Hand-over note: six-rotor heavy-lift cargo drone

I visited a small maker that sells work drones from a catalogue to hill farms, forestry crews and mountain huts. Their customers carry posts, tools and water to places no vehicle reaches. They want a battery-powered six-rotor cargo drone, 100 a year.

**Lifting and flying**
- Payload 50 kg, slung underneath; ready to fly without it, 85 kg with batteries.
- Catalogue class 2,600 mm, motor to motor across the centre.
- 0.4 h in the air fully laden, on 19 kW. Supply 66.6 V, to suit the chargers their customers own.
- Each rotor must give 440 N at its peak, for gusts and climbing.
- The load may swing 25° from plumb. Landings may drift sideways at 1 m/s.

**Handling**
- It travels in a van: at most 1.75 by 1.6 m and 1.2 m high when packed. One person prepares it by hand, and nothing takes more than 100 N to open or close.
- Batteries are changed in the field without tools or loose parts. No battery over 15 kg.
- A crate 500 mm wide and 400 mm high must fit beneath the standing aircraft, under the load's attachment.
- It also carries at least 5 litres of water, counted in the payload, and has a 12 V outlet for the customer's own release hook or pump.
- The crew must be able to cut all the drives from the aircraft and from the pilot's remote.

**Surroundings**
- Rain, dust and rough grass; IP54; -20 to +40 °C.

**Money**
- Build cost below US$15,000 each at 100 a year, batteries included. They compete on price with lighter, dearer machines, and their customers want to buy single replacement parts.

Processes and suppliers are open.

---

**Rotors and energy for 135 kg**

1. **Propeller size.** Take-off mass is 85 + 50 = 135 kg, so a rotor hovers at 135 × 9.81 / 6 = 221 N. On a 2,600 mm hexagon, neighbouring motors stand 1,300 mm apart. A 48-inch propeller, 1,220 mm over its tips, leaves 80 mm between discs. The six discs sweep 7.0 m², which gives an ideal hover power of 11.6 kW, so 19 kW needs 61 % overall efficiency. At the same efficiency a 40-inch propeller would take 23 kW, so it loses.

2. **Direct drive.** If 440 N comes at 2,800 rpm, hover is near 1,980 rpm. With 90 % of the power at the shaft, a rotor needs 3,170 × 0.9 / 208 = 13.7 N m. I choose an outrunner rated at 14 N m, 27 peak. A geared motor would be smaller, but adds six gearboxes to seal and service. Two 6004 bearings carry the lift. The steel magnet band is shrunk 0.08 mm on an aluminium ring of 135 mm. That shrink is lost after 0.08 / (135 × 12e-6) = 49 K of cooling, near -29 °C; eight spring pins also lock it.

3. **Three packs.** 66.6 V × (34 + 34 + 45) Ah = 7.5 kWh, or 0.4 h at 19 kW. One pack would weigh 31 kg; three weigh 9.4, 9.4 and 12.4 kg.

**Arms that fit a van and bear 440 N**

4. **Fold downward at 615 mm.** From here the outer arm reaches 769 mm to the guard's end. The hinge is 861 mm above the floor, so the hanging arm clears it by 92 mm. A hinge at the hub's edge would need over 1,100 mm. Swinging the arms sideways would put lift across the hinge pin and latch. With the pin 39 mm under the tube's axis, lift presses the upper joint faces together: 440 N × 0.685 m = 301 N m.

5. **Over-centre latch.** On the ground the latch holds the arm. Its pull of about 1,400 N acts 80 mm above the pin, giving 112 N m against an estimated 36 N m of arm weight. A sprung red catch keeps the lever shut.

6. **Aluminium tubes.** Carbon tubes would be lighter, but the cost aim decides for 50 mm tube in 7075-T6, sawn and drilled. At the root clamp's outer face, 440 N × 1.052 m = 463 N m on a 1.5 mm wall gives 172 MPa. Beyond the joint the wall is 1.2 mm: 117 MPa where the tube leaves its sleeve. Both are far under the yield of about 500 MPa; fatigue at the clamped edges has still to be worked out.

7. **Arm roots that do not rely on friction.** Split clamps hold each tube between two 3 mm plates, 87 mm apart between their middles. At the inner bolts, 510 N m becomes 5.9 kN in each plate. Two ground sleeves per arm take it, at 2.9 kN each, or 120 MPa in shear, about 240 at its peak, against 330 for 7075-T6.

8. **Folding blades.** They stow inward along the arm. Their tips end 730 mm from the centre and the fold sleeve ends at 718 mm, so the blades fold down with the arm. A rubber strap holds them for transport and comes off before flight.

**Room for a crate, and a path for its sideways pull**

9. **Splayed legs.** Vertical legs under their hub sockets would stand only 285 mm apart inside. Splayed 18°, they leave 580 mm at a height of 400 mm. A square tube between the hub plates over each socket turns a sideways landing into a couple in both plates. In the air, a leg held by its socket's grip alone would have an estimated 230 N at the worst tolerances against 170 N at 2.5 g. An M5 bolt through socket and leg carries it instead, at 170 / (2 × 5 × 1.2) = 14 MPa in the leg's walls; its lock nut is only run up snug. The bolt sits 40 mm up the 58 mm socket, where about a quarter of the bending at the mouth is left. The hole takes a fifth of the leg's section modulus, and its edge may triple the stress: 0.25 / 0.79 × 3 = 0.95 of that at the mouth. That is too close for an estimate: the bending at the hole must be calculated, and the bolt moved up if need be.

10. **Cargo beam.** The eye bolt hangs from a 30 mm square bar between the carrier's plates. At twice the cargo's weight, 980 N over 276 mm gives 68 N m, or 25 MPa at the threaded hole. Spring pins lock the bar to two rails, which take a sideways swing, about 490 × tan 25° = 228 N, into the legs. The tank straddles bar and rails.

11. **Packs behind hinged closures.** Side packs sit in tilted cages outside the legs, the centre pack in the carrier. Spring plungers with a rest position latch two doors and a bar, and all of these stay attached. The antenna is folded level before a side pack comes out.

**Leads through a moving joint**

12. **Inside the tubes.** The leads run 29 mm above the hinge, so a 90° fold takes 46 mm of lead. Waves in the outer tube hold that slack, and a shock cord draws it back.

13. **Stopping.** Hover draws 285 A. One bistable contactor feeds six arm fuses; a lost signal cannot open it in flight. The button on the hub or the remote's stop switch opens it. A sealed socket under the hub gives 12 V.

**Making 100 a year**

- Plates, cages and carrier: laser-cut sheet, bent where needed. A change costs no tool.
- Fold sleeves, root clamps and motor mounts: milled from extruded bars, which save cutting; both fold sleeves share one section.
- Tubes: sawn, with holes drilled in jigs.
- Latch levers, leg sockets, skid tees, blade holders and controller cases: milled from solid.
- Shafts, pins, spacers and rail ends: turned.
- Canopy: vacuum-formed ASA with draft. Tank: rotation-moulded polyethylene.
- Pod guards: moulded bead foam. Light bezels: injection-moulded.
- Bought: motor kits, controllers, blades in balanced pairs, packs, avionics, contactor and fuses.

**Assembly and service**

1. Build motors and controllers onto their mounts.
2. Fit the sleeves to the tubes and clamp on the pods; join the halves with hinge pin and latch.
3. Fit busbars and contactor to the lower plate, lay in the arms, then add upper clamps, braces, upper plate and shear sleeves, and bolt through.
4. Add leg sockets, wall, avionics and canopy.
5. Push in the legs, bolt them through their sockets and hang the carrier with its upper rails. Fit the tank, then the cargo beam with the lower rails, the centre pack and the cages.
6. Slide in the side packs, hang their doors and fit the propellers.

An arm draws out of the hub once its clocking screw is out, its bolts are slack and its leads undone.

**Check against the brief**

- Payload 50 kg: missed within 135 kg at take-off, where only about 46 kg remains, because of the next line. With the full 50 kg, a hover takes all of the motors' rated 14 N m; to be tested.
- 85 kg ready to fly: missed. I estimate 89 kg, the price of aluminium; to be weighed. Arm tubes, legs and hub plates of the same size in carbon save only about 2.8 litres × 1.2 kg = 3.4 kg, and cost more. The rest, and whatever dampers and stronger motors add, must come out of other parts.
- 2,600 mm class: met.
- 0.4 h on 19 kW: missed. At 139 kg, power rises to about 20 kW and the whole charge lasts less than 23 minutes. The autopilot starts the landing with a fifth of it left, 1.5 kWh or 4.5 minutes; a descent of 120 m at 1 m/s takes 2. That leaves about 18 minutes of flight, or 19 at 135 kg; would the buyer take a shorter laden flight, or heavier packs, which need more room and add to the 89 kg?
- 66.6 V: met.
- 440 N a rotor: just missed on paper. Scaled from the hover, it takes 13.7 × 440 / 221 = 27.3 N m, and the motor's peak is 27: a stronger motor, rated above 14 N m as well, must be chosen and tested, and may weigh more.
- Swing of 25°: missed by a 500 mm crate slung just as it stands under the eye: its lower edge swings out to 424 mm from the middle, where the leg is at 371. A longer sling that clears legs and skids must be worked out, then tested.
- Drift of 1 m/s: to be tested.
- Packed size: met, 1,573 by about 1,410 by 1,086 mm.
- One person, 100 N: to be tested at the latch lever; I expect 50 to 100 N. The battery plugs need the same test; an arm lifted at its motor takes 36 / 0.685 = 53 N.
- Packs: met, no tools or loose parts, heaviest 12.4 kg.
- Crate: met, with 580 mm between the legs and 456 mm under the eye.
- Water: met, about 6 litres.
- 12 V outlet: met, for a hook or a small pump of about 6 W.
- Stop from aircraft and remote: provided, to be tested. While the rotors turn, the hub's button can only be reached under their blades, 1 m above the ground. It needs a pull from outside them, or the buyer must say whether the remote will do then.
- IP54: to be tested. The motors are open to cooling air and rely on varnish and sealed bearings.
- -20 to +40 °C: at -20 °C the magnet band keeps 0.08 - 0.065 = 0.015 mm of its shrink, so the tolerances of ring and band must total less, or the shrink must grow; the rest is to be tested.
- US$15,000: not costed; every part must be priced before release. Aluminium tubes and plates, laser-cut sheet and the shared extrusion serve it; carbon parts, dampers and stronger motors will add to the cost.
- Single replacement parts: arms, legs and packs come off singly. Blades are sold only in pairs, and skids and rails with their glued fittings; does that suit the buyer?

One weak spot remains. The folding arm has no damper and must be lowered by hand. If it is dropped from level, the hinge must be inspected. As it can also strike someone, each hinge needs a damper for the way down, to be sized from the arm's 36 N m and what a stronger motor adds.

Not yet in the model that follows:

- Dampers and motors: these hold up its release.
- The longer sling, and a pull for the stop button unless the remote will do: to be worked out.
- Carbon parts and the other savings in weight: to be costed first; the full payload waits for them, and until then the weight of dampers and stronger motors comes off the 46 kg.

design.py (build123d, millimetres) builds the pieces and their assembly, and ends with product, the parts list, where each made piece names the folder of its shop programs. Its other words: bodies: what moves as one, the first standing still; joins: how the copies of a body hold; joints: a tree, each at 0 in the pose drawn; holds_by: the pair that keeps a setting, or hand, or load; stops: copies that meet at the end of a range; springs: their two ends; cables: drawn only; order: each copy with the way it comes from, and how far; show: about six seconds of the product at work; carries: the load of its use; yearly: how many are made in a year; spec: the ratings, loads, sizes and flows of such a product; drives: what moves each axis; tools: tool points with their payload; balances: it walks, flies, swims or balances. Part 1 of 5:

FILE: design.py
"""Heavy-lift hexacopter: six folding arms, direct-drive rotors with folding blades, three battery packs, 50 kg payload."""
import functools
import math

from build123d import *


# Layout. Each arm has a frame of its own: x outward from the hub's centre, z up from the tube's axis.
ARM_COUNT = 6
ARM_Z = 900
FOLD_R = 615
MOTOR_R = 1300

# ISO metric screws
PITCH = {3: 0.5, 4: 0.7, 5: 0.8, 6: 1, 8: 1.25, 12: 1.75}
TAP_DRILL = {3: 2.5, 4: 3.3, 5: 4.2, 6: 5, 8: 6.8, 12: 10.2}
CLEAR = {3: 3.4, 4: 4.5, 5: 5.5, 6: 6.6, 8: 9}
LEAD_IN = 0.5
PRESS = 0.03  # a dowel's hole is reamed this much under size
RIVET_D, RIVET_HOLE = 3, 3.2
CLINCH_HOLE, CLINCH_SHANK = 4.2, 0.9  # M3 self-clinching nut
SHEET_T, SHEET_BEND = 2, 2

TUBE_D = 50
INNER_WALL, OUTER_WALL = 1.5, 1.2
TUBE_PLAY = 0.2  # a closed bore over the size of its drawn tube
TUBE_START, TUBE_END = 125, 1206
CROSS_HOLE = 4.3
TUBE_GAP = 2  # from each tube's end to the joint face
DOWEL_D, POD_DOWEL_L = 5, 16  # clocks the outer tube in its seat and anchors the leads' shock cord
ARM_LEADS, LEAD_Z = ((7.5, 1), (7.5, -8), (5, 9.5)), -10  # plus, minus and signal through the fold: diameter and y

ARM_FACE, SIDE_FACE = 250, 242
WALL_BEND, WALL_TOP, WALL_SEAM, WALL_HOLE = 4, 58, 0.5, 54
PLATE_T = 3
CLAMP_H, CLAMP_W, CLAMP_T, CLAMP_WEB, CLAMP_GAP = 42, 76, 14, 2, 1
PLATE_Z = CLAMP_H + PLATE_T
CLAMP_R = (140, ARM_FACE - SHEET_T - CLAMP_T / 2)
CLAMP_BOLT_Y = 31
SHEAR_D, SHEAR_WALL, SHEAR_PLAY, ROOT_WASHER_T = 8, 1.2, 0.1, 1  # sleeves round the inner bolts pin both plates and both clamps together
SHEAR_SHORT = 0.8  # a sleeve is this much shorter than the stack, so that its bolt always clamps the tube
BRACE_W, BRACE_WALL = 50, 1.5  # a square tube over each leg socket takes the leg's moment into both plates
WALL_SCREW_Y, WALL_SCREW_Z = 20, 33
POST_D, POST_THREAD = 12, 13
CARRIER_POSTS = [(i * 84, j * 50) for i in (1, -1) for j in (1, -1)]
POSTS = CARRIER_POSTS + [(i * 55, j * 224) for i in (1, -1) for j in (1, -1)]
ACCESS_D, KEY_HOLE, RISER_D, RISER_R, SIDE_RISER_R = 110, 16, 22, 102, 122  # openings in the upper plate
SEAL_D, SEAL_T = 62, 4

# Canopy: a dome with a broad spine, two valleys and two side scoops
CANOPY_T, CANOPY_DRAFT, CANOPY_CORNER = 1.7, 3, 12  # drawn from 2 mm sheet
DOME_TOP, DOME_RIM, DOME_R, DOME_FULLNESS = 145, 57, 262, 2.4
VALLEYS = (((40, 108), (-265, 70), 27, 24), ((140, 198), (-195, 60), 22, 20))  # x and y from front to rear, half width, depth
CANOPY_SCREW_Z = 52
TAPE_T, TAPE_W, TAPE_SPACER = 3, 10, 6  # 4.5 tape, squeezed to the length of the screws' spacers
CANOPY_GAP = TAPE_T + TAPE_SPACER / 2 * math.tan(math.radians(CANOPY_DRAFT))
MAST_AT, MAST_D, MAST_WALL, MAST_TOP = (128, 167), 14, 2.5, 172
MAST_HOLE, MAST_SEAL_L, MAST_LEAD_AT = 20, 18, (102, 138)
PUCK_SOCKET, MAST_SCREW_IN, MAST_CROSS_HOLE = 14, 10.5, 3.2  # a cross screw at each end of the mast sets the compass to the nose; the puck lifts off to free the canopy
FOOT_D, FOOT_H, FOOT_T, FOOT_SCREW_R = 36, 24, 5, 13.5
PUCK_D, PUCK_H = 78, 20

# Power distribution
BUS_T, RING_D, RING_BORE, RING_LUG_R, DISC_D, DISC_LUG_R = 5, 146, 110, 65, 68, 26
RING_Z, DISC_Z = -17, 8  # undersides
TONGUE_W, TAB_X, TAB_Y = 22, 16, -124
INSULATOR_ANGLES = (90, 210, 330)
FEED_D, FEED_SHANK = 16, 14
CONTACTOR_Y, CONTACTOR_SCREW_X, SENSOR_Y = -166, 37, -96
LUG_T, ARM_LUG_L, PACK_LUG_L, PACK_BARREL = 2.5, 30, 36, 13
FUSE_SPAN, FUSE_TAB, FEED_FUSE_H = 30, 1, 14
FUSE_POST_R = RING_LUG_R + FUSE_SPAN
SIDE_LEAD_D, CENTRE_LEAD_D = 10.5, 12  # 25 and 35 mm2, silicone
DATA_LEAD_D, SENSE_LEAD_D = 3.5, 1.6  # from the packs' monitors, and to the voltage tap
PACK_LUG_ANGLES = ((19, 166, 100), (-36, 216, 36))  # plus, minus: to the right, left and centre pack

# Avionics
BOARD_D, BOARD_T, BOARD_SCREW_R, STANDOFF_H = 150, 1.6, 68, 8
BOARD_SLOTS = {"packs": 15, "payload": 30, "satellite": 75, "autopilot": 90, "stop": 105, "rangefinder": 150, "radio": 210,
               "converter a": 255, "contactor": 270, "converter b": 285, "sensor": 330}  # degrees round the hub board
THROTTLE_AT, PAYLOAD_R = (10, 15), 160  # the board's throttle socket; the socket under the hub for a release hook or a pump
OUTER_BUS_AT, PACK_DATA_AT = (31, 21), (109, 56)  # the board's socket for the autopilot's second CAN port; where the packs' data lead leaves the hub
CONVERTERS_AT, RADIO_AT, UNIT_SCREW = ((-25, -182), (25, -182)), (-176, -68), 31
TRAY_Y, TRAY_SIZE, DAMPER_GRID, DAMPER_H = 156, (78, 84), (60, 56), 15
RANGEFINDER_Y, RANGEFINDER_SCREW_X, CAMERA_LEAD_AT, GROMMET_HOLE = 222, 22, (-62, -204), 10  # the beam passes behind the centre pack's handle and leads; the hole passes a lead's plug
GROMMET_LIP, SLEEVING_BORE, SLEEVING_L = 1.5, 5, 6
STOP_HOLE = 16.2  # 16 mm panel button

# Fold joint: x from the joint face
SLEEVE_D, SLEEVE_BORE, SLEEVE_PAD, SPINE_Z = 56, TUBE_D + TUBE_PLAY, (62, 12), 29
INNER_SLEEVE_L, OUTER_SLEEVE_L = 80, 103
TOP_RIB_W, LOW_RIB_W = 14, 34
CROSS_BOLT_X = (28, 58)
PINCH_X, PINCH_Z, PINCH_LUG = (-70, 55), -37, (18, -45)
SLIT_W, SLIT_SAW, SLIT_Z = 1.5, 80, -62
EAR_R, TONGUE_T, CLEVIS_GAP = 10, 16, 18.2
HINGE_Z = -(SPINE_Z + EAR_R + 0.1)
HINGE_PIN_D, HINGE_HEAD_D, BUSH_D, BUSH_L, BUSH_CHAMFER = 8, 12, 10, 7.5, 1
CLIP_GROOVE = (6, 0.8)  # diameter and width for DIN 6799 6
FOLD_ANGLE = 90
FOLD_STOP, STOP_BACK, CLEVIS_CORNER = (13, 17), (20, 28), 4.2  # two mitred faces stop the folded arm: from and to, along and below the pin; x of each lug's back

# Over-centre latch: the pawl's pin lies past the line from the lever's pivot to the keeper
LEVER_PIVOT = (-12, 41)
KEEPER, KEEPER_L, KEEPER_BALL = (23.5, 41), 25, 3  # tip, length and end radius of the M6 screw that sets the latch's pull to about 1400 N
KEEPER_LUG_X, KEEPER_LUG_TOP = (7, 17), 46.5
OVER_CENTRE = 1.5
PAWL_PIN = (52, KEEPER[1] - OVER_CENTRE)
PAWL_R, PAWL_TOP, PAWL_TAIL, PAWL_CUP, PAWL_WRAP = 5, 9.5, 9, KEEPER_BALL + 0.1, 60  # the cup wraps the keeper's end by this angle
PAWL_SWING = [-2, 13]  # between its nose and its tail on the lever
PAWL_SPRING, PAWL_SPRING_X, PAWL_SPRING_SEAT = (4, 0.4, 10, 17), -12, 1  # outside, wire, coils and free length; from the pin; depth in the lever
LATCH_PIN_D, CATCH_PIN_D = 5, 3
LEVER_Z, LEVER_T, LEVER_W, LEVER_TIP_W, LEVER_HEEL, LEVER_TIP = 50, 3, 32, 20, -19, 107
LEVER_GAP, LEVER_CHEEKS, LEVER_WEB, LEVER_ANGLE = 14.4, 22, 7, 90
OIL_HOLE = 4  # over the lever's pivot
CATCH_PIVOT, CATCH_BAR = (81, 34.5), (81, 43.7)
CATCH_X, CATCH_WING, CATCH_WING_END, CATCH_ANGLE, CATCH_RAMP = (-3, 5), (30.5, 34.5), 8, 25, 4.3
CATCH_SLOT, CATCH_SEAT, CATCH_SHOULDER, CATCH_TOP, CATCH_NOTCH = (6.4, 39.8), 31.3, 38.3, 49, (41.2, 45.6)
SPRING_Z, SPRING_D, SPRING_WIRE, SPRING_COILS, SPRING_FREE, SPRING_SEAT = 43.5, 4.8, 0.6, 9, 17, 1.5
CATCH_TILT = math.radians(CATCH_ANGLE)
SPRING_LUG_X = CATCH_PIVOT[0] + CATCH_X[1] * math.cos(CATCH_TILT) + (CATCH_TOP - CATCH_PIVOT[1]) * math.sin(CATCH_TILT)
SPRING_X = (CATCH_PIVOT[0] + CATCH_X[1] - SPRING_SEAT, OUTER_SLEEVE_L - 6)

# Radio antennas under the side arms
COLLAR_R, COLLAR_D, COLLAR_T, COLLAR_DROP = 405, 60, 20, 35
COLLAR_SLOT, COLLAR_SLOT_Z = (15, 5), 13
ANTENNA_D, ANTENNA_L = 18, 160
ANTENNA_STUD, KNUCKLE_Z, KNUCKLE_T = 6, -10.5, 6  # the rod folds level, fore or aft, and the side pack slides out under it
COAX_D, COAX_HOLE, COAX_LINER = 1.8, 8, (6, 2.5)  # the hole lies in the tube's flank, on the neutral axis of the lift's moment; its liner's bore and length
COAX_GROOVE = (4, 3)  # width and depth in the collar's bore: it takes the lead round to the antenna

# Motor pod: x from the motor's axis
MOUNT_X, MOUNT_W, MOUNT_TOP, MOUNT_STEP = (-210, 52), 76, 30, 17
STRAP_X, STRAP_T, STRAP_D, STRAP_EAR, POD_SCREW_Y = (-182, -142, -102), 10, 59, 10, 33.5
CASE_X, CASE_W, CASE_LEDGE, CASE_TOP, CASE_WALL, CASE_SCREW_X = (-210, -76), 58, 3, 56, 2, (-196, -88)
MODULE_SCREW_X, MODULE_SCREW_Z = (-180, -104), 45
MOUNT_PANEL = (26, 22, 10)  # length, height and depth of the recesses between the straps
MOUNT_SKIN, MOUNT_RAIL = 3.5, 7  # round the pocket under the motor
MOUNT_WINDOWS, MOUNT_WINDOW_Y = ((-205, -188, 10), (-176, -148, 15), (-136, -108, 10)), 24  # x from and to, inner y; outer y
FIN_TOP, FIN_COUNT, FIN_PITCH, FIN_GAP = 68, 6, 12, 6
MODULE_SIZE = (124, CASE_W - 2 * CASE_WALL - 0.1, 18)
LEAD_HOLE_X, LEAD_HOLE_D, POD_DOWEL_X = -162, 24, -122
PHASE_X, PHASE_SLOT = (-86, -52), (12, 34)
GUARD_SCREW, GUARD_SPACER = (-44, 23), (8, 20)
GUARD_POSTS = [(x, s * 22) for x in (-34, 40) for s in (1, -1)]  # they reach through the guard's floor and carry it on large washers
GUARD_POST, GUARD_STUD, GUARD_WASHER = (7, 60), 8, (20, 1)  # across flats and length; diameter and thickness
GUARD_SEAT = MOUNT_STEP - GUARD_POST[1]
MOTOR_PCD = 70  # four M6
BASE_D, BASE_T, SHOULDER_D, BASE_TOP = 134, 6, 84, 70
AIR_SLOT, AIR_SLOT_R, BASE_POCKET = (48, 18), 53, (14, 32, 10)  # the pockets' diameter, radius and depth
STATOR_D, STATOR_BORE, STATOR_Z, STATOR_H, STATOR_SLOTS, COIL_R, COIL_END = 128, 60, 43, 24, 36, (45, 61), 5
BEARING_BORE, BEARING_D, BEARING_W, BEARING_SHOULDER, BEARING_LIP = 20, 42, 12, 37, 3  # 6004
BEARING_Z = (MOUNT_TOP, BASE_TOP - BEARING_LIP - BEARING_W)
BAND_D, BAND_Z = 142, (40, 74)
BAND_BORE, AIR_GAP, POLES = 135, 0.5, 42
BAND_SEAT_Z, BAND_SEAT_BORE, BAND_SHRINK = 68, 126, 0.08  # the band is shrunk on an unbroken ring of the bell, and stays tight down to -25 C
BAND_PIN, BAND_PIN_Z, BAND_PIN_ANGLES = (2.5, 8), 71, [22.5 + 45 * k for k in range(8)]  # spring pins lock band and ring together
BELL_D, BELL_RIM, BELL_TOP = 148, 81, 85
BELL_HUB_D, BELL_UNDER, BELL_WEB, BOSS_D = 58, 71, 77, 26
FAN_COUNT, FAN_TOP, FAN_CHANNEL = 8, 80, ((31, 6), (61, 12))  # the bell's fan: radius and half width at each end of a channel
OUTLET_SAW, OUTLET_R, OUTLET_Z = 40, 78.5, (75, 79.5)  # a sawn slot opens each channel through the rim, above the band's seat
BELL_SEAT_D, SHAFT_HOLLOW = 21, (14, 58)  # the bearing seats pass freely through the bell
SPIGOT_D, SPIGOT_H, RETAINER_T, SHAFT_THREAD = 28, 3, 6, 17

# Propeller
PIVOT_Y, HOLDER_FOOT, HOLDER_SIZE, HOLDER_STEP, HOLDER_TOP = 40, (44, 100), (44, 120), 95, 101
HOLDER_SCREW = (13, 16.7)
ROOT_W, ROOT_T, ROOT_L, WASHER_T, BLADE_SLEEVE_D, BLADE_BOLT_HOLE = 36, 14, 30, 1, 12, 8.2
WAVE_D, WAVE_T, WAVE_GAP = (12.2, 18), 0.2, 0.8  # a wave spring, 1.38 high when free, presses each root between its thrust washers with 25 N
BLADE_Z = HOLDER_TOP + WASHER_T + ROOT_T / 2
ROOT_TOP = BLADE_Z + ROOT_T / 2
TOP_PLATE_Z, TOP_PLATE_T, TOP_PLATE_END, TOP_PLATE_WAIST = ROOT_TOP + WASHER_T + WAVE_GAP, 5, 32, 24
TOP_PLATE_WINDOW, TOP_PLATE_BRIDGE = (22, 11), 4
TOE_IN = 1
BLADE_L = 570  # 48 inch propeller
BLADE = (  # station, leading edge, trailing edge, thickness, pitch angle, rise
    (22, 15, -15, 11.5, 0, 0), (45, 17, -24, 11.5, 6, 0), (70, 20, -45, 9.5, 13, 1), (100, 22, -59, 7.5, 16, 2),
    (135, 23, -63, 6.5, 16, 2), (185, 24, -59, 5.5, 14, 1), (240, 25, -53, 5, 13, 0), (320, 25, -47, 4.5, 12.5, -3),
    (400, 24, -42, 4, 12, -8), (470, 23, -36, 3.5, 11.5, -14), (525, 21, -31, 3, 11, -19), (552, 18, -28, 2.8, 11, -22),
    (BLADE_L, 8, -26, 2.4, 11, -24))
BLADE_CAMBER, BLADE_EDGE, ROOT_BLEND = 0.035, 1, 60
CORD_R, CORD_D, CORD_RING = 1060, 5, 6
HOOK_L, HOOK_H, HOOK_GAP = 20, 8, 0.4  # the strap's two ends hook together under the arm
CORD_BENDS = ((0, 0, (TUBE_D + CORD_RING) / 2 - 0.1), (88, 96.5, 3.6), (12, -52, 170), (-59, 114, 4))  # y, z, radius of the strap's centre line

# Foam guard and navigation light
GUARD_PLAN = ((84, 40, 36), (46, 79, 70), (-26, 79, 40), (-60, 66, 8))
GUARD_LEVELS = ((-48, 0.78), (-44, 0.85), (-34, 0.91), (20, 1), (29, 0.92))  # height, scale of the plan
GUARD_NECK = ((-38, -76, 42), (20, -92, 52), (29, -91, 48))  # height, inner end, half width
GUARD_FLOOR, GUARD_WELL = -24, 118
GUARD_VENTS, GUARD_VENT_D = [(x, s * 38) for x in (-14, 18) for s in (1, -1)], 22  # cooling air comes in and rain runs out
GUARD_DRAIN, GUARD_DRAIN_D = (-48, -19), 6  # through each cheek, low in the well
GUARD_NECK_HOLE = (-68, -19)
LIGHT_AT, LIGHT_SIZE, LIGHT_DEPTH, LIGHT_WALL = (77, -10), (40, 38), 12, 2
GATE_RELIEF = (4, 1.2)  # width and depth of a groove in each side of the light's pocket, which clears the bezel's gate either way round
LAMP_GRID, LAMP_D = (17, 16), 10
LIGHT_BOARD, LIGHT_BOARD_Z, LIGHT_POST = (34, 32), -7, 13.5

# Landing gear. Each leg has a frame of its own: z up the leg from the skid's axis, x outward
SKID_X, SKID_L, SKID_D, SKID_SLEEVE_D, LEG_Y, LEG_D, SPLAY = 430, 772, 40, 50, 125, 35, 18
SKID_SLEEVE_L = 225
SKID_Z = SKID_SLEEVE_D / 2
LEG_WALL, LEG_BORE = 1.2, LEG_D + TUBE_PLAY
LEG_SEAT = LEG_D + 0.05  # the stiff sockets and tees are bored close, and grip the leg's unpainted ends
LEG_TOP = (ARM_Z - PLATE_Z - SKID_Z) / math.cos(math.radians(SPLAY))
LEG_SPAN = (26, 858)
RING_OD, EARS_W, EAR_BOLT, TEE_BOLT, LEG_CLAMP_T, LEG_SLIT = 43, 14, 36, 28, 14, 2
TEE_D, TEE_SHOULDER, TEE_TOP, TEE_BOLT_Z = 47, 24, 62, 50
SOCKET_MOUTH, SOCKET_SHOULDER, SOCKET_HEAD = 800, 850, (-44, 27, 54)
SOCKET_HOLLOW = 26
LEG_BOLT_S, LEG_BOLT_SEAT = 840, (10, 20.5)  # a bolt through socket and leg carries the leg in the air; its seats' diameter and distance from the leg's axis
SOCKET_SCREWS = [(x, y) for x in (-24, 16) for y in (20, -20)]
EAR_SAW, SOCKET_SLIT_END, TEE_SLIT_END = 80, 24, 48  # the slitting saw, and where its centre stops
LEG_COLLAR_S, LEG_COLLAR_D = 137, 42
RAIL_S, CAGE_S = (536, 828), (600, 760)  # lower and upper rail, cage clamps
RAIL_D, RAIL_WALL, RAIL_SPACER, RAIL_SPACER_D, EYE_T = 20, 1.5, 20, 13, 8
TIE_OFFSET, TIE_FACE = 14, -10  # the lower rails tie the legs together: their eyes stand off centre and lie flat on the clamps
RAIL_X = [SKID_X - s * math.sin(math.radians(SPLAY)) - EAR_BOLT * math.cos(math.radians(SPLAY)) for s in RAIL_S]
RAIL_Z = [SKID_Z + s * math.cos(math.radians(SPLAY)) - EAR_BOLT * math.sin(math.radians(SPLAY)) for s in RAIL_S]
RAIL_Y = [LEG_Y - EARS_W / 2 - EYE_T / 2 - TIE_OFFSET, LEG_Y + EARS_W / 2 + RAIL_SPACER + EYE_T / 2]
FITTING_GROOVE = (-21, 2, 1.5)  # from the bolt, width, depth
RAIL_END_D, RAIL_END_L, EYE_D, EYE_L, RAIL_STOP = (42, 25), 31, 16, 8, 13  # tank fitting and upper rail end; lengths from the bolt

# Battery cages, in the leg's frame
CAGE_X, CAGE_Z, CAGE_Y, FLANGE = (25, 128), (545, 790), LEG_Y - EARS_W / 2, 18
CAGE_WALL_RIVETS, CAGE_LID_RIVETS, RIVET_IN = (580, 646, 692, 738), (58, 95), 11
LID_SLOT_X, LID_SLOT_L, LID_HOLE_X, LID_HOLE_D = (-28, 20), 26, 42, 5
CAGE_T, CAGE_LEAD_S, CAGE_WINDOW = 1.5, 745, (30, 42, 3)
DOOR_PIVOT_S, DOOR_LATCH_S = 575, 762
DOOR_LOW, DOOR_ARM, DOOR_PLAY, DOOR_ANGLE = 607, 14, 0.5, 184  # the door swings down on two arms and hangs below the pack's way
DOOR_PAD_S, SIDE_GRIP, SIDE_RIB_H = (614, 726), (26, 120, 70), 164  # the pack's sunk handle, and its ribs, which pass over the door's pivots
SHOULDER_SCREW, SHOULDER_HEAD, SHOULDER_THREAD = (4, 3, 10), (7, 3), 4  # diameter, and length at a door and at the pack bar; M3
PLUNGER_HOLE, PLUNGER_BARREL, PLUNGER_KNOB = 8, (10, 11), (13, 5)  # self-clinching spring plungers, in reamed holes, latch the doors and the bar
PLUNGER_SHANK, PLUNGER_PIN, PLUNGER_REACH, PLUNGER_TRAVEL = (8.09, 1.4), 5, 9.5, 8  # over its serrations, and its length
SLOT_W = 7
PAD_SIZE, PAD_GAP = (140, 10, 3), 2  # foam strips that take up the play of packs and tank

# Carrier and tank
CARRIER_X, CARRIER_Y, CARRIER_Z, CARRIER_SPACER = 95, 140, (508, 845), 10
CARRIER_RIVET_Z, SHELF_Z, SHELF_RIVET_X = (628, 680, 735, 800), 592, 78
RIB_X, RIB_SIZE, RIB_SCREW_Z = 37, (6, 5), (550, 825)
HANGER_X, HANGER_T, HANGER_H, HANGER_SCREW, HANGER_TAP_Y = 26, 12, 44, 16, -8
BEAM_SIZE, BEAM_Z, BEAM_SCREW_X = (30, 30), 509, 8
BEAM_HOLE, BEAM_HOLE_Y = 22, (22, 47, 72)
BEAM_PIN_D = 4  # a spring pin locks the beam on each lower rail, so that the legs take the cargo's sideways swing
PACK_SIZE, PACK_PIN, PACK_PAD_Z = (150, 160), (58, 650, 12), 692  # centre pack's width and height; its pins, which locate it in front and bear on the bar behind
BAR_Z, BAR_EDGES, BAR_LATCH_DROP, BAR_ANGLE = 656, (5, -21), 13, 148  # the bar swings down about its left screw, and hooks behind the head of the right one
BAR_SPACER, BAR_Y = 3.5, CARRIER_Y + 3.8  # it passes over the rivets' heads
PACK_PLAY, HANDLE_Z, HANDLE_SIZE, HANDLE_BAR = 1.5, 736, (130, 48), 14
LEAD_WINDOW, LEAD_WINDOW_Z, TRIM_T = (48, 42, 8), 813, 1  # for the pack leads, with a rubber trim
PLUG_AT, PLUG_SIZE, POLE_PITCH = (85, 770), (18, 36, 30), 18
TANK_SIZE, TANK_Z, TANK_WALL, TANK_EDGE = (390, 264, 78), 512, 3, 7
VENT_AT, VENT_PLATE, VENT_SCREWS, VENT_D, VENT_L = (180, -108), (-56, 12, 12), (-46, -14), 5, 100
WELL_NUT_D = 8
FILLER_AT, FILLER_D = (145, 40), 20  # a coupling in the floor on each side fills and drains it
CAMERA_Y, CAMERA_Z, CAMERA_SCREW_X = -195, 728, 20

BOTTOM = (Align.CENTER, Align.CENTER, Align.MIN)
TOP = (Align.CENTER, Align.CENTER, Align.MAX)
UP, DOWN, OUT, IN, LEFT, RIGHT = (0, 0, 1), (0, 0, -1), (1, 0, 0), (-1, 0, 0), (0, 1, 0), (0, -1, 0)


def polar(radius, degrees):
    return radius * math.cos(math.radians(degrees)), radius * math.sin(math.radians(degrees))


def turned(x, y, degrees):
    c, s = polar(1, degrees)
    return x * c - y * s, x * s + y * c


def facing(at, way):
    """A place whose z points the given way."""
    return Location(Plane(origin=at, z_dir=way))


def outline(*corners):
    """A face from corners (x, y) or (x, y, radius)."""
    face = Face(Wire.make_polygon([c[:2] for c in corners]))
    for x, y, *radius in corners:
        if radius:
            face = face.fillet_2d(radius[0], [face.vertices().sort_by_distance((x, y, 0))[0]])
    return face


def both_sides(*half):
    """Corners on the +x side, followed by their mirror images."""
    return [*half, *((-c[0], *c[1:]) for c in reversed(half))]


def belt(*wheels):
    """A face wrapped anticlockwise round circles (x, y, radius)."""
    normals = [math.degrees(math.atan2(b[1] - a[1], b[0] - a[0]) - math.acos((a[2] - b[2]) / math.dist(a[:2], b[:2])))
               for a, b in zip(wheels, wheels[1:] + wheels[:1])]
    on = lambda wheel, angle: Vector(*wheel[:2]) + Vector(*polar(wheel[2], angle))
    edges = []
    for k, wheel in enumerate(wheels):
        enter, leave = normals[k - 1], normals[k]
        edges.append(Edge.make_three_point_arc(on(wheel, enter), on(wheel, enter + (leave - enter) % 360 / 2), on(wheel, leave)))
        edges.append(Edge.make_line(on(wheel, leave), on(wheels[(k + 1) % len(wheels)], leave)))
    return Face(Wire(edges))


def drill(d, depth, along, *places):
    with Locations(*[facing(at, along) for at in places]):
        Cylinder(d / 2, depth, align=BOTTOM, mode=Mode.SUBTRACT)


def tap(d, depth, along, *places):
    """A blind thread, with its tap drill three pitches deeper."""
    drill(d, depth, along, *places)
    drill(TAP_DRILL[d], depth + 3 * PITCH[d], along, *places)


def lead_in(d, size, along, *places):
    with Locations(*[facing(at, along) for at in places]):
        Cone(d / 2 + size, d / 2, size, align=BOTTOM, mode=Mode.SUBTRACT)


def block(x, y, z, mode=Mode.ADD):
    """A box between two values on each axis; one number is a centred width."""
    spans = [sorted(v) if isinstance(v, tuple) else (-v / 2, v / 2) for v in (x, y, z)]
    with Locations(tuple((a + b) / 2 for a, b in spans)):
        Box(*(b - a for a, b in spans), mode=mode)


def spin(*corners):
    """A turned body about z from corners (radius, z)."""
    revolve(Plane.XZ * outline(*corners), Axis.Z)


def flange(angle, reach, span, height, t=SHEET_T):
    """A flange bent square to a sheet on z = 0: its outer face lies at reach in the direction angle, and its edge at height."""
    r = SHEET_BEND
    section = outline((reach - t - r - 1, 0), (reach, 0, r + t), (reach, height), (reach - t, height), (reach - t, t, r), (reach - t - r - 1, t))
    extrude(Rot(0, 0, angle) * Plane.XZ.offset(-span[0]).location * section, amount=span[1] - span[0], dir=(*polar(1, angle + 90), 0))


def tube(d, wall, start, end):
    extrude(Face(Wire.make_circle(d / 2), [Wire.make_circle(d / 2 - wall)]).moved(Pos(0, 0, start)), amount=end - start)


# Hub

def hub_outline(grow, radius):
    """Twelve facets: six short ones square to the arms, six long ones between them."""
    arm, side = ARM_FACE + grow, SIDE_FACE + grow
    half = 2 * side - math.sqrt(3) * arm
    return outline(*[(*turned(arm, s * half, a), radius) for a in ARM_ANGLES for s in (-1, 1)])


ARM_ANGLES = [k * 360 / ARM_COUNT for k in range(ARM_COUNT)]
SHEAR_BOLTS, OUTER_BOLTS = ([turned(r, s * CLAMP_BOLT_Y, a) for a in ARM_ANGLES for s in (1, -1)] for r in CLAMP_R)
ROOT_SCREWS = [polar(CLAMP_R[0], a) for a in ARM_ANGLES]
FUSE_POSTS = [polar(FUSE_POST_R, a) for a in ARM_ANGLES]
PAYLOAD_AT = polar(PAYLOAD_R, BOARD_SLOTS["payload"])
SOCKET_X = SKID_X - LEG_TOP * math.sin(math.radians(SPLAY))
SOCKET_BOLTS = [turned(SOCKET_X + x, s * LEG_Y + y, a) for a in (0, 180) for s in (1, -1) for x, y in SOCKET_SCREWS]
BRACES = [turned(SOCKET_X + sum(x for x, y in SOCKET_SCREWS) / len(SOCKET_SCREWS), s * LEG_Y, a) for a in (0, 180) for s in (1, -1)]
INSULATORS = [polar(RING_LUG_R, a) for a in INSULATOR_ANGLES]
FEEDS = [(TAB_X, TAB_Y), (0, 0)]
RISERS = [polar(RISER_R, a) for a in ARM_ANGLES + [90, 270]] + [polar(SIDE_RISER_R, a) for a in map(BOARD_SLOTS.get, ("rangefinder", "sensor", "payload"))] + [FEEDS[0]]
CONTACTOR_SCREWS = [(s * CONTACTOR_SCREW_X, CONTACTOR_Y - 12) for s in (1, -1)]
RANGEFINDER_SCREWS = [(s * RANGEFINDER_SCREW_X, RANGEFINDER_Y) for s in (1, -1)]
STANDOFFS = [polar(BOARD_SCREW_R, 45 + 90 * k) for k in range(4)]
DAMPERS = [(i * DAMPER_GRID[0] / 2, TRAY_Y + j * DAMPER_GRID[1] / 2) for i in (1, -1) for j in (1, -1)]
UNITS = [Pos(*at) for at in CONVERTERS_AT] + [Pos(*RADIO_AT) * Rot(0, 0, -90)]
UNIT_SCREWS = [tuple((unit * Pos(0, s * UNIT_SCREW)).position)[:2] for unit in UNITS for s in (1, -1)]
FOOT_SCREWS = [polar(FOOT_SCREW_R, 90 + 120 * k) for k in range(3)]


def hub_plate(holes):
    with BuildSketch() as plate:
        add(hub_outline(-SHEET_T - 0.3, WALL_BEND))  # the gap to the wall drains the hub
        for d, places in [(CLEAR[5], OUTER_BOLTS + POSTS + SOCKET_BOLTS), (SHEAR_D, SHEAR_BOLTS), *holes]:
            with Locations(*places):
                Circle(d / 2, mode=Mode.SUBTRACT)
    return plate.sketch


def make_lower_plate():
    holes = [(CLEAR[5], INSULATORS + FUSE_POSTS + ROOT_SCREWS + CONTACTOR_SCREWS), (FEED_D + 0.4, FEEDS + [PAYLOAD_AT]),
             (3, RANGEFINDER_SCREWS), (GROMMET_HOLE, [CAMERA_LEAD_AT, (0, RANGEFINDER_Y), PACK_DATA_AT])]
    with BuildPart() as plate:
        extrude(hub_plate(holes), amount=PLATE_T)
    return plate.part


def make_upper_plate():
    holes = [(ACCESS_D, [(0, 0)]), (KEY_HOLE, [polar(RING_LUG_R, a) for a in ARM_ANGLES]), (RISER_D, RISERS), (CLEAR[3], STANDOFFS + DAMPERS),
             (3, UNIT_SCREWS + [(MAST_AT[0] + x, MAST_AT[1] + y) for x, y in FOOT_SCREWS]), (GROMMET_HOLE, [MAST_AT, MAST_LEAD_AT, CAMERA_LEAD_AT])]
    with BuildPart() as plate:
        extrude(hub_plate(holes), amount=PLATE_T)
    return plate.part


def seat_section(width, height, stock=0):
    """An extrusion with half a seat for the arm's tube; stock: what it leaves to mill on its back and its split face, and half of that in the seat."""
    with BuildSketch() as section:
        add(outline(*both_sides((width / 2, CLAMP_GAP / 2 - stock, 1), (width / 2, height + stock, 1))))
        Circle((TUBE_D - stock) / 2, mode=Mode.SUBTRACT)
    return section.sketch


def make_root_clamp():
    """Half an arm's root block: two yokes, and two webs that carry the shear between them. Seat, back and holes are all machined."""
    inner, outer = CLAMP_R
    with BuildPart() as clamp:
        block((inner - CLAMP_T / 2, outer + CLAMP_T / 2), CLAMP_W, (CLAMP_GAP / 2, CLAMP_H))
        drill(TUBE_D, ARM_FACE, OUT, (0, 0, 0))
        with BuildSketch():
            with Locations(((inner + outer) / 2, 0)):
                RectangleRounded(outer - inner - CLAMP_T, CLAMP_W - 2 * CLAMP_WEB, 6.5)
        extrude(amount=CLAMP_H, mode=Mode.SUBTRACT)
        for d, x in ((SHEAR_D, inner), (CLEAR[5], outer)):
            drill(d, CLAMP_H, UP, *[(x, s * CLAMP_BOLT_Y, 0) for s in (1, -1)])
        for way, z in ((UP, CLAMP_GAP / 2), (DOWN, CLAMP_H)):
            lead_in(SHEAR_D, LEAD_IN, way, *[(inner, s * CLAMP_BOLT_Y, z) for s in (1, -1)])
        drill(5, CLAMP_H, UP, (inner, 0, 0))  # a screw from under the hub clocks the tube; without it the slackened arm draws out
        drill(4, CLAMP_T, OUT, *[(outer - CLAMP_T / 2, s * WALL_SCREW_Y, WALL_SCREW_Z) for s in (1, -1)])
    return clamp.part


def make_shear_sleeve():
    r, bore, half = (SHEAR_D - SHEAR_PLAY) / 2, SHEAR_D / 2 - SHEAR_WALL, PLATE_Z - SHEAR_SHORT / 2
    with BuildPart() as sleeve:
        spin((bore, -half), (r - 0.3, -half), (r, 0.3 - half), (r, half - 0.3), (r - 0.3, half), (bore, half))
    return sleeve.part


def make_leg_brace():
    """It stands between the plates, with the socket's four screws in its corners."""
    with BuildPart() as brace:
        with BuildSketch():
            Rectangle(BRACE_W, BRACE_W)
            Rectangle(BRACE_W - 2 * BRACE_WALL, BRACE_W - 2 * BRACE_WALL, mode=Mode.SUBTRACT)
        extrude(amount=CLAMP_H, both=True)
    return brace.part


def make_hub_post():
    r = POST_D / 2
    with BuildPart() as post:
        spin((0, -CLAMP_H), (r - LEAD_IN, -CLAMP_H), (r, LEAD_IN - CLAMP_H), (r, CLAMP_H - LEAD_IN), (r - LEAD_IN, CLAMP_H), (0, CLAMP_H))
        tap(5, POST_THREAD, DOWN, (0, 0, CLAMP_H))
        tap(5, POST_THREAD, UP, (0, 0, -CLAMP_H))
    return post.part


def make_wall_panel(button=False):
    """A long facet and half of each short one; the outer face is z = 0, y is up."""
    wing = 2 * SIDE_FACE - math.sqrt(3) * ARM_FACE
    half = ARM_FACE / 2 - wing * math.sqrt(3) / 2
    on_wing = lambda along, inward: (half + turned(along, inward, 30)[0], turned(along, inward, 30)[1])
    end, mitre = wing - WALL_SEAM / 2, SHEET_T * math.tan(math.radians(15))
    with BuildPart() as panel:
        with BuildSketch(Plane.XZ.offset(-WALL_TOP)):
            add(outline(*both_sides((half, 0, WALL_BEND + SHEET_T), on_wing(end, 0), on_wing(end, SHEET_T), (half - mitre, SHEET_T, WALL_BEND))))
        extrude(amount=WALL_TOP + PLATE_Z)
        for s in (1, -1):
            at = lambda along, y: (s * on_wing(along, -1)[0], y, on_wing(along, -1)[1])
            inward = (-s * math.sin(math.pi / 6), 0, math.cos(math.pi / 6))
            drill(WALL_HOLE, SHEET_T + 2, inward, at(wing, 0))
            drill(CLEAR[4], SHEET_T + 2, inward, *[at(wing - WALL_SCREW_Y, j * WALL_SCREW_Z) for j in (1, -1)])
        drill(CLINCH_HOLE, SHEET_T, UP, (0, CANOPY_SCREW_Z, 0))
        if button:
            drill(STOP_HOLE, SHEET_T, UP, (0, 0, 0))
    return panel.part


def make_rear_panel():
    return make_wall_panel(button=True)


def dome_height(x, y):
    z = DOME_TOP - (DOME_TOP - DOME_RIM) * (math.hypot(x, y) / DOME_R) ** DOME_FULLNESS
    for (x0, x1), (y0, y1), width, depth in VALLEYS:
        along = min(max((y - y0) / (y1 - y0), 0), 1)
        across = (abs(x) - x0 - (x1 - x0) * math.sin(along * math.pi / 2)) / (width * (0.55 + 0.6 * along))
        z -= depth * (4 * along * (1 - along)) ** 2 * math.exp(-across ** 2)
    return z


@functools.cache
def canopy_body(inset, floor):
    """What lies under the canopy's skin, or under a surface inset from it, down to floor."""
    def skin(x, y):
        slope = [dome_height(x + a, y + b) - dome_height(x - a, y - b) for a, b in ((0.5, 0), (0, 0.5))]
        return x, y, dome_height(x, y) - inset * math.hypot(1, *slope)

    reach, sections = DOME_R + 8, []
    for j in range(-12, 13):
        y = reach * j / 12
        crown = Edge.make_spline([skin(reach * i / 30, y) for i in range(-30, 31)], parameters=list(range(61)))
        foot = Wire.make_polygon([crown @ 1, (reach, y, -DOME_R), (-reach, y, -DOME_R), crown @ 0], close=False)
        sections.append(Wire([crown, *foot.edges()]))
    grow = lambda z: CANOPY_GAP + CANOPY_T - inset + (CANOPY_SCREW_Z - z) * math.tan(math.radians(CANOPY_DRAFT))
    skirt = Solid.make_loft([Pos(0, 0, z) * hub_outline(grow(z), CANOPY_CORNER - inset).outer_wire() for z in (floor, DOME_TOP + 5)], ruled=True)
    return (Solid.make_loft(sections) & skirt).solid()


def make_canopy():
    with BuildPart() as canopy:
        add(canopy_body(0, PLATE_Z))
        add(canopy_body(CANOPY_T, PLATE_Z - 5), mode=Mode.SUBTRACT)
        drill(MAST_HOLE, DOME_TOP, UP, (*MAST_AT, PLATE_Z))
        for a in ARM_ANGLES:
            drill(CLEAR[4], 10, (*polar(1, a + 30), 0), (*polar(SIDE_FACE, a + 30), CANOPY_SCREW_Z))
    return canopy.part


def make_canopy_tape():
    with BuildPart() as tape:
        with BuildSketch(Plane.XY.offset(CANOPY_SCREW_Z)):
            add(hub_outline(TAPE_T, WALL_BEND + SHEET_T + TAPE_T))
            add(hub_outline(0, WALL_BEND + SHEET_T), mode=Mode.SUBTRACT)
        extrude(amount=TAPE_W / 2, both=True)
        for a in ARM_ANGLES:
            drill(TAPE_SPACER, TAPE_T + 2, (*polar(1, a + 30), 0), (*polar(SIDE_FACE - 1, a + 30), CANOPY_SCREW_Z))
    return tape.part


def make_mast_foot():
    r, hub, bore = FOOT_D / 2, MAST_D / 2 + 2.5, MAST_D / 2 + 0.05
    with BuildPart() as foot:
        spin((GROMMET_HOLE / 2, 0), (r, 0), (r, FOOT_T - LEAD_IN), (r - LEAD_IN, FOOT_T), (hub, FOOT_T), (hub, FOOT_H - LEAD_IN), (hub - LEAD_IN, FOOT_H),
             (bore + LEAD_IN, FOOT_H), (bore, FOOT_H - LEAD_IN), (bore, FOOT_T), (GROMMET_HOLE / 2, FOOT_T))
        drill(CLEAR[3], FOOT_T, UP, *[(*at, 0) for at in FOOT_SCREWS])
        drill(MAST_CROSS_HOLE, r, LEFT, (0, 0, FOOT_T + MAST_SCREW_IN))
    return foot.part


def make_mast():
    length = MAST_TOP - PLATE_Z - FOOT_T
    with BuildPart() as mast:
        tube(MAST_D, MAST_WALL, 0, length)
        drill(3, MAST_D, LEFT, (0, 0, MAST_SCREW_IN), (0, 0, length - MAST_SCREW_IN))
    return mast.part


def make_plus_ring():
    with BuildPart() as ring:
        with BuildSketch():
            Circle(RING_D / 2)
            add(outline((-TAB_X - TONGUE_W / 2, -RING_BORE / 2), (-TAB_X - TONGUE_W / 2, TAB_Y - 10, 4),
                        (-TAB_X + TONGUE_W / 2, TAB_Y - 10, 4), (-TAB_X + TONGUE_W / 2, -RING_BORE / 2)))
            Circle(RING_BORE / 2, mode=Mode.SUBTRACT)
        extrude(amount=BUS_T)
        drill(5, BUS_T, UP, *[(*polar(RING_LUG_R, a), 0) for a in ARM_ANGLES])
        drill(CLEAR[5], BUS_T, UP, *[(*at, 0) for at in INSULATORS])
        drill(CLEAR[8], BUS_T, UP, (-TAB_X, TAB_Y, 0))
    return ring.part


def make_minus_disc():
    with BuildPart() as disc:
        Cylinder(DISC_D / 2, BUS_T, align=BOTTOM)
        drill(5, BUS_T, UP, *[(*polar(DISC_LUG_R, a), 0) for a in ARM_ANGLES])
        drill(CLEAR[8], BUS_T, UP, (0, 0, 0))
    return disc.part


def make_hub_board():
    with BuildPart() as board:
        Cylinder(BOARD_D / 2, BOARD_T, align=BOTTOM)
        drill(3.2, BOARD_T, UP, *[(*at, 0) for at in STANDOFFS])
    return board.part


def make_autopilot_tray():
    with BuildPart() as tray:
        with BuildSketch():
            RectangleRounded(*TRAY_SIZE, 8)
            with GridLocations(*DAMPER_GRID, 2, 2):
                Circle(CLEAR[3] / 2, mode=Mode.SUBTRACT)
        extrude(amount=SHEET_T)
    return tray.part


# Arms

def make_inner_tube(coax=False):
    with BuildPart() as arm:
        with Locations(Plane.YZ.offset(TUBE_START)):
            Cylinder(TUBE_D / 2, FOLD_R - TUBE_GAP - TUBE_START, align=BOTTOM)
        drill(TUBE_D - 2 * INNER_WALL, FOLD_R, OUT, (0, 0, 0))
        drill(DOWEL_D + 0.1, TUBE_D, DOWN, (CLAMP_R[0], 0, 0))
        drill(CROSS_HOLE, TUBE_D + 2, LEFT, *[(FOLD_R - x, -TUBE_D / 2 - 1, 0) for x in CROSS_BOLT_X])
        if coax:
            drill(COAX_HOLE, TUBE_D, RIGHT, (COLLAR_R, 0, 0))
    return arm.part


def make_antenna_tube():
    return make_inner_tube(coax=True)


def make_outer_tube():
    with BuildPart() as arm:
        with Locations(Plane.YZ.offset(FOLD_R + TUBE_GAP)):
            Cylinder(TUBE_D / 2, TUBE_END - FOLD_R - TUBE_GAP, align=BOTTOM)
        drill(TUBE_D - 2 * OUTER_WALL, MOTOR_R, OUT, (0, 0, 0))
        drill(CROSS_HOLE, TUBE_D + 2, LEFT, *[(FOLD_R + x, -TUBE_D / 2 - 1, 0) for x in CROSS_BOLT_X])
        drill(DOWEL_D + 0.1, TUBE_D, UP, (MOTOR_R + POD_DOWEL_X, 0, 0))
        drill(LEAD_HOLE_D, TUBE_D, UP, (MOTOR_R + LEAD_HOLE_X, 0, 0))
    return arm.part

def sleeve_section(top=SPINE_Z, bottom=-SPINE_Z):
    """The outside of the extrusion that both fold sleeves are cut from."""
    with BuildSketch() as section:
        Circle(SLEEVE_D / 2)
        RectangleRounded(*SLEEVE_PAD, 2)
        Rectangle(TOP_RIB_W, top, align=(Align.CENTER, Align.MIN))
        Rectangle(LOW_RIB_W, -bottom, align=(Align.CENTER, Align.MAX))
    return section.sketch


def rib(width, *corners):
    extrude(Plane.XZ * outline(*corners), amount=width / 2, both=True)


def sleeve_clamp(side, length, pinch_x):
    """Bore, slit, pinch screw and cross bolts of a fold sleeve that reaches from the joint face toward side."""
    half, low = PINCH_LUG[0] / 2, PINCH_LUG[1]
    block((pinch_x - half, pinch_x + half), LOW_RIB_W, (low, -SPINE_Z))
    drill(SLEEVE_BORE, length, (side, 0, 0), (0, 0, 0))
    lead_in(SLEEVE_BORE, LEAD_IN, (-side, 0, 0), (side * length, 0, 0))
    run_out = pinch_x - side * 5
    extrude(Plane.XZ * belt((run_out, SLIT_Z, SLIT_SAW / 2), (side * (length + 50), SLIT_Z, SLIT_SAW / 2)), amount=SLIT_W / 2, both=True, mode=Mode.SUBTRACT)
    drill(CLEAR[5], LOW_RIB_W / 2, LEFT, (pinch_x, 0, PINCH_Z))
    drill(5, LOW_RIB_W / 2, RIGHT, (pinch_x, 0, PINCH_Z))
    drill(CROSS_HOLE, SLEEVE_PAD[0] / 2, LEFT, *[(side * x, 0, 0) for x in CROSS_BOLT_X])
    drill(4, SLEEVE_PAD[0] / 2, RIGHT, *[(side * x, 0, 0) for x in CROSS_BOLT_X])


def hinge_lug(side):
    """The lug under a fold sleeve that reaches toward side: a round eye, and behind it the face that meets the other sleeve's when the arm hangs."""
    low, (tip, root) = HINGE_Z - FOLD_STOP[1], STOP_BACK
    corners = [(0, 1 - SPINE_Z), (0, HINGE_Z - EAR_R), (EAR_R, HINGE_Z - EAR_R, 5.2), (FOLD_STOP[1], low), (tip, low, 2), (root, -SPINE_Z, 6),
               (root + 7, -SPINE_Z), (root + 7, 1 - SPINE_Z)]
    rib(LOW_RIB_W, *[(side * x, *rest) for x, *rest in corners])
    with Locations((0, 0, HINGE_Z)):
        Cylinder(EAR_R, LOW_RIB_W, rotation=(90, 0, 0))


def hinge_gap(side, width, *places):
    """Room for the other sleeve's eye, as far as the stop faces."""
    end = side * FOLD_STOP[0]
    for y in places:
        gap = outline((end, y - width / 2, CLEVIS_CORNER), (end, y + width / 2, CLEVIS_CORNER), (-end, y + width / 2), (-end, y - width / 2))
        extrude(Pos(0, 0, -SPINE_Z) * gap, amount=FOLD_STOP[1] - HINGE_Z - SPINE_Z, dir=DOWN, mode=Mode.SUBTRACT)


def make_inner_sleeve():
    (px, pz), back = LEVER_PIVOT, LEVER_PIVOT[0] - (LEVER_Z - LEVER_PIVOT[1])
    with BuildPart() as sleeve:
        extrude(Plane.YZ * sleeve_section(), amount=-INNER_SLEEVE_L)
        rib(TOP_RIB_W, (back - 5, SPINE_Z - 1), (back - 5, SPINE_Z), (back, SPINE_Z, 4.2), (back, pz - 3), (px - 5, pz + 6, 4), (px + 6, pz + 6, 5),
            (px + 6, SPINE_Z, 4.2), (px + 11, SPINE_Z), (px + 11, SPINE_Z - 1))  # the lever's lug; its back stops the open lever
        hinge_lug(-1)
        hinge_gap(-1, CLEVIS_GAP, 0)
        sleeve_clamp(-1, INNER_SLEEVE_L, PINCH_X[0])
        drill(HINGE_PIN_D, LOW_RIB_W, LEFT, (0, -LOW_RIB_W / 2, HINGE_Z))
        drill(LATCH_PIN_D - PRESS, TOP_RIB_W, LEFT, (px, -TOP_RIB_W / 2, pz))
    return sleeve.part


def make_outer_sleeve():
    (near, far), (cx, cz) = KEEPER_LUG_X, CATCH_PIVOT
    with BuildPart() as sleeve:
        extrude(Plane.YZ * sleeve_section(), amount=OUTER_SLEEVE_L)
        rib(TOP_RIB_W, (0, SPINE_Z - 1), (0, SPINE_Z), (near, SPINE_Z, 4.2), (near, KEEPER_LUG_TOP, 1), (far, KEEPER_LUG_TOP, 1),
            (far, SPINE_Z, 4.2), (far + 7, SPINE_Z), (far + 7, SPINE_Z - 1))  # the keeper's lug
        drill(6, far - near, OUT, (near, 0, KEEPER[1]))
        block((cx - 3.2, cx + 3.2), CATCH_SLOT[0] - 0.4, (SPINE_Z, cz + 3.2))  # the catch's lug
        block((cx - 7, cx - 1.5), TOP_RIB_W, (SPINE_Z, CATCH_SEAT))  # the catch rests on this step
        block((SPRING_LUG_X, OUTER_SLEEVE_L), TOP_RIB_W, (SPINE_Z, LEVER_Z))  # the shut lever lies on it
        hinge_lug(1)
        hinge_gap(1, TONGUE_T, TONGUE_T, -TONGUE_T)
        sleeve_clamp(1, OUTER_SLEEVE_L, PINCH_X[1])
        drill(BUSH_D, TONGUE_T, LEFT, (0, -TONGUE_T / 2, HINGE_Z))
        for s in (1, -1):
            lead_in(BUSH_D, BUSH_CHAMFER, (0, -s, 0), (0, s * TONGUE_T / 2, HINGE_Z))
        drill(CATCH_PIN_D - PRESS, CATCH_SLOT[0], LEFT, (cx, -CATCH_SLOT[0] / 2, cz))
        drill(6, OUTER_SLEEVE_L - SPRING_LUG_X, OUT, (SPRING_LUG_X, 0, SPRING_Z))
    return sleeve.part


def make_hinge_pin():
    r, head, groove, (root, width) = HINGE_PIN_D / 2 - 0.02, HINGE_HEAD_D / 2, -LOW_RIB_W - 0.2, CLIP_GROOVE
    with BuildPart() as pin:
        spin((0, 2.5), (head - LEAD_IN, 2.5), (head, 2), (head, 0), (r, 0), (r, groove), (root / 2, groove), (root / 2, groove - width), (r, groove - width),
             (r, groove - 2.5), (r - LEAD_IN, groove - 3), (0, groove - 3))
    return pin.part


def make_latch_lever():
    """In the frame of the fold joint."""
    (px, pz), (qx, qz), (bx, bz) = LEVER_PIVOT, PAWL_PIN, CATCH_BAR
    web = LEVER_Z - LEVER_WEB
    with BuildPart() as lever:
        with BuildSketch(Plane.XY.offset(LEVER_Z)):
            side = [(LEVER_HEEL, LEVER_W / 2, 4), (bx - 4, LEVER_W / 2, 12), (bx + 10, LEVER_TIP_W / 2, 12), (LEVER_TIP, LEVER_TIP_W / 2, 7)]
            add(outline(*side, *[(x, -y, r) for x, y, r in reversed(side)]))
        extrude(amount=LEVER_T)
        chamfer(lever.faces().sort_by(Axis.Z)[-1].edges(), 1)
        rib(LEVER_CHEEKS, (px - 6, LEVER_Z), (px - 6, pz - 5.5, 5), (px + 5, pz - 5.5, 5), (px + 12, web, 5), (qx - 14, web, 5), (qx - 5, qz - 5.5, 5),
            (qx + 5, qz - 5.5, 5), (qx + 13, bz - 3.5, 5), (bx + 4, bz - 3.5, 3), (bx + 4, LEVER_Z))
        block((LEVER_HEEL, LEVER_TIP), LEVER_GAP, (SPINE_Z, LEVER_Z), Mode.SUBTRACT)
        drill(LATCH_PIN_D + 0.1, LEVER_W, LEFT, (px, -LEVER_W / 2, pz))
        drill(LATCH_PIN_D - PRESS, LEVER_W, LEFT, (qx, -LEVER_W / 2, qz))
        drill(CATCH_PIN_D - PRESS, LEVER_W, LEFT, (bx, -LEVER_W / 2, bz))
        drill(OIL_HOLE, LEVER_T, UP, (px + 2, 0, LEVER_Z))
        drill(PAWL_SPRING[0] + 0.5, PAWL_SPRING_SEAT, UP, (qx + PAWL_SPRING_X, 0, LEVER_Z))
    return lever.part


def make_latch_pawl():
    """About its pin. A spring holds it out from the lever, so that its lip lands on the keeper before the pull begins; its cup then rolls on the keeper's end."""
    ball = Vector(KEEPER[0] - KEEPER_BALL - PAWL_PIN[0], OVER_CENTRE)
    ahead, swing = ball.normalized(), math.radians(PAWL_SWING[1])
    up = Vector(ahead.Y, -ahead.X)
    seat = ball - ahead * (KEEPER_BALL + 0.02)
    corner, chin = seat + up * PAWL_CUP * math.tan(math.radians(PAWL_WRAP / 2)), seat - up * 2
    lip = corner + (up * math.cos(math.radians(PAWL_WRAP)) + ahead * math.sin(math.radians(PAWL_WRAP))) * 3.6
    on_tail = lambda x: (x, (LEVER_Z - PAWL_PIN[1] - x * math.sin(swing)) / math.cos(swing))
    crest = (LEVER_Z - PAWL_PIN[1] - PAWL_TOP * math.cos(swing)) / math.sin(swing)
    with BuildPart() as pawl:
        rib(TOP_RIB_W, (chin.X, chin.Y, 3), (chin.X + 3, -PAWL_R, 2), (PAWL_R, -PAWL_R, 4), (*on_tail(PAWL_TAIL), 1), on_tail(crest),
            (lip.X + 2, PAWL_TOP, 1), (lip.X, lip.Y, 0.5), (corner.X, corner.Y, PAWL_CUP))
        drill(LATCH_PIN_D + 0.2, TOP_RIB_W, LEFT, (0, -TOP_RIB_W / 2, 0))
        drill(PAWL_SPRING[0] + 1, PAWL_TOP, UP, (PAWL_SPRING_X, 0, 0))
    return pawl.part


def make_pawl_spring():
    with BuildPart() as spring:
        tube(*PAWL_SPRING[:2], 0, LEVER_Z + PAWL_SPRING_SEAT - PAWL_PIN[1])
    return spring.part


def make_safety_catch():
    """On the tube's axis, under its pin: two thumb wings, and a hook between the lever's cheeks."""
    (front, back), (inner, outer) = CATCH_X, CATCH_WING
    with BuildPart() as catch:
        with BuildSketch(Plane.YZ.offset(front)):
            Circle(outer)
            add(outline(*both_sides((13, 20), (13, CATCH_SHOULDER, 1.5), (TOP_RIB_W / 2 - 0.2, CATCH_SHOULDER), (TOP_RIB_W / 2 - 0.2, CATCH_TOP, 1))))
            Circle(inner, mode=Mode.SUBTRACT)
            Rectangle(*CATCH_SLOT, align=(Align.CENTER, Align.MIN), mode=Mode.SUBTRACT)
            Rectangle(TOP_RIB_W + 4, CATCH_SEAT, align=(Align.CENTER, Align.MIN), mode=Mode.SUBTRACT)
            with Locations((0, CATCH_WING_END)):
                Rectangle(3 * outer, 2 * outer, align=(Align.CENTER, Align.MAX), mode=Mode.SUBTRACT)
        extrude(amount=back - front)
        block((front, CATCH_PIN_D / 2 + 0.2), TOP_RIB_W, CATCH_NOTCH, Mode.SUBTRACT)
        rib_cut = outline((front - 1, CATCH_TOP - CATCH_RAMP - 1), (front + CATCH_RAMP + 1, CATCH_TOP + 1), (front - 1, CATCH_TOP + 1))  # the lever's bar pushes the hook aside
        extrude(Plane.XZ * rib_cut, amount=TOP_RIB_W, both=True, mode=Mode.SUBTRACT)
        drill(CATCH_PIN_D + 0.1, 2 * outer, LEFT, (0, -outer, CATCH_PIVOT[1]))
        drill(SPRING_D + 0.5, SPRING_SEAT, IN, (back, 0, SPRING_Z))
    return catch.part


def make_catch_spring():
    with BuildPart() as spring:
        tube(SPRING_D, SPRING_WIRE, 0, SPRING_X[1] - SPRING_X[0])
    return spring.part


def make_antenna_collar():
    r = COLLAR_D / 2
    with BuildPart() as collar:
        with BuildSketch(Plane.YZ):
            Circle(r)
            add(outline(*both_sides((11, -COLLAR_DROP, 2), (11, -TUBE_D / 2), (7, TUBE_D / 2), (7, r + 9, 2))))
            fillet([v for v in vertices() if abs(math.hypot(v.X, v.Y) - r) < 0.01 and abs(v.Y) > 1], 4.2)
            Circle(TUBE_D / 2, mode=Mode.SUBTRACT)
        extrude(amount=COLLAR_T / 2, both=True)
        drill(TUBE_D + 2 * COAX_GROOVE[1], COAX_GROOVE[0], OUT, (-COAX_GROOVE[0] / 2, 0, 0))
        block(COLLAR_T, LEG_SLIT, (0, r + 10), Mode.SUBTRACT)
        with BuildSketch(Plane.XZ):
            with Locations((0, COLLAR_SLOT_Z)):
                SlotOverall(*COLLAR_SLOT, rotation=90)
        extrude(amount=r, both=True, mode=Mode.SUBTRACT)
        drill(CLEAR[4], 10, LEFT, (0, 0, r + 4.5))
        drill(4, 10, RIGHT, (0, 0, r + 4.5))
        drill(12, COLLAR_DROP, DOWN, (0, 0, 0))  # M12 x 1 for the antenna
    return collar.part


# Motor pod

MOTOR_SCREWS = [polar(MOTOR_PCD / 2, 45 + 90 * k) for k in range(4)]
HOLDER_SCREWS = [(i * HOLDER_SCREW[0], j * HOLDER_SCREW[1]) for i in (1, -1) for j in (1, -1)]
STRAP_SCREWS = [(x, s * POD_SCREW_Y) for x in STRAP_X for s in (1, -1)]
MODULE_Z = CASE_TOP - CASE_WALL - MODULE_SIZE[2]
MODULE_THREADS = [(x - sum(CASE_X) / 2, MODULE_SCREW_Z - MODULE_Z) for x in MODULE_SCREW_X]
CASE_SCREWS = [(x, s * POD_SCREW_Y) for x in CASE_SCREW_X for s in (1, -1)]
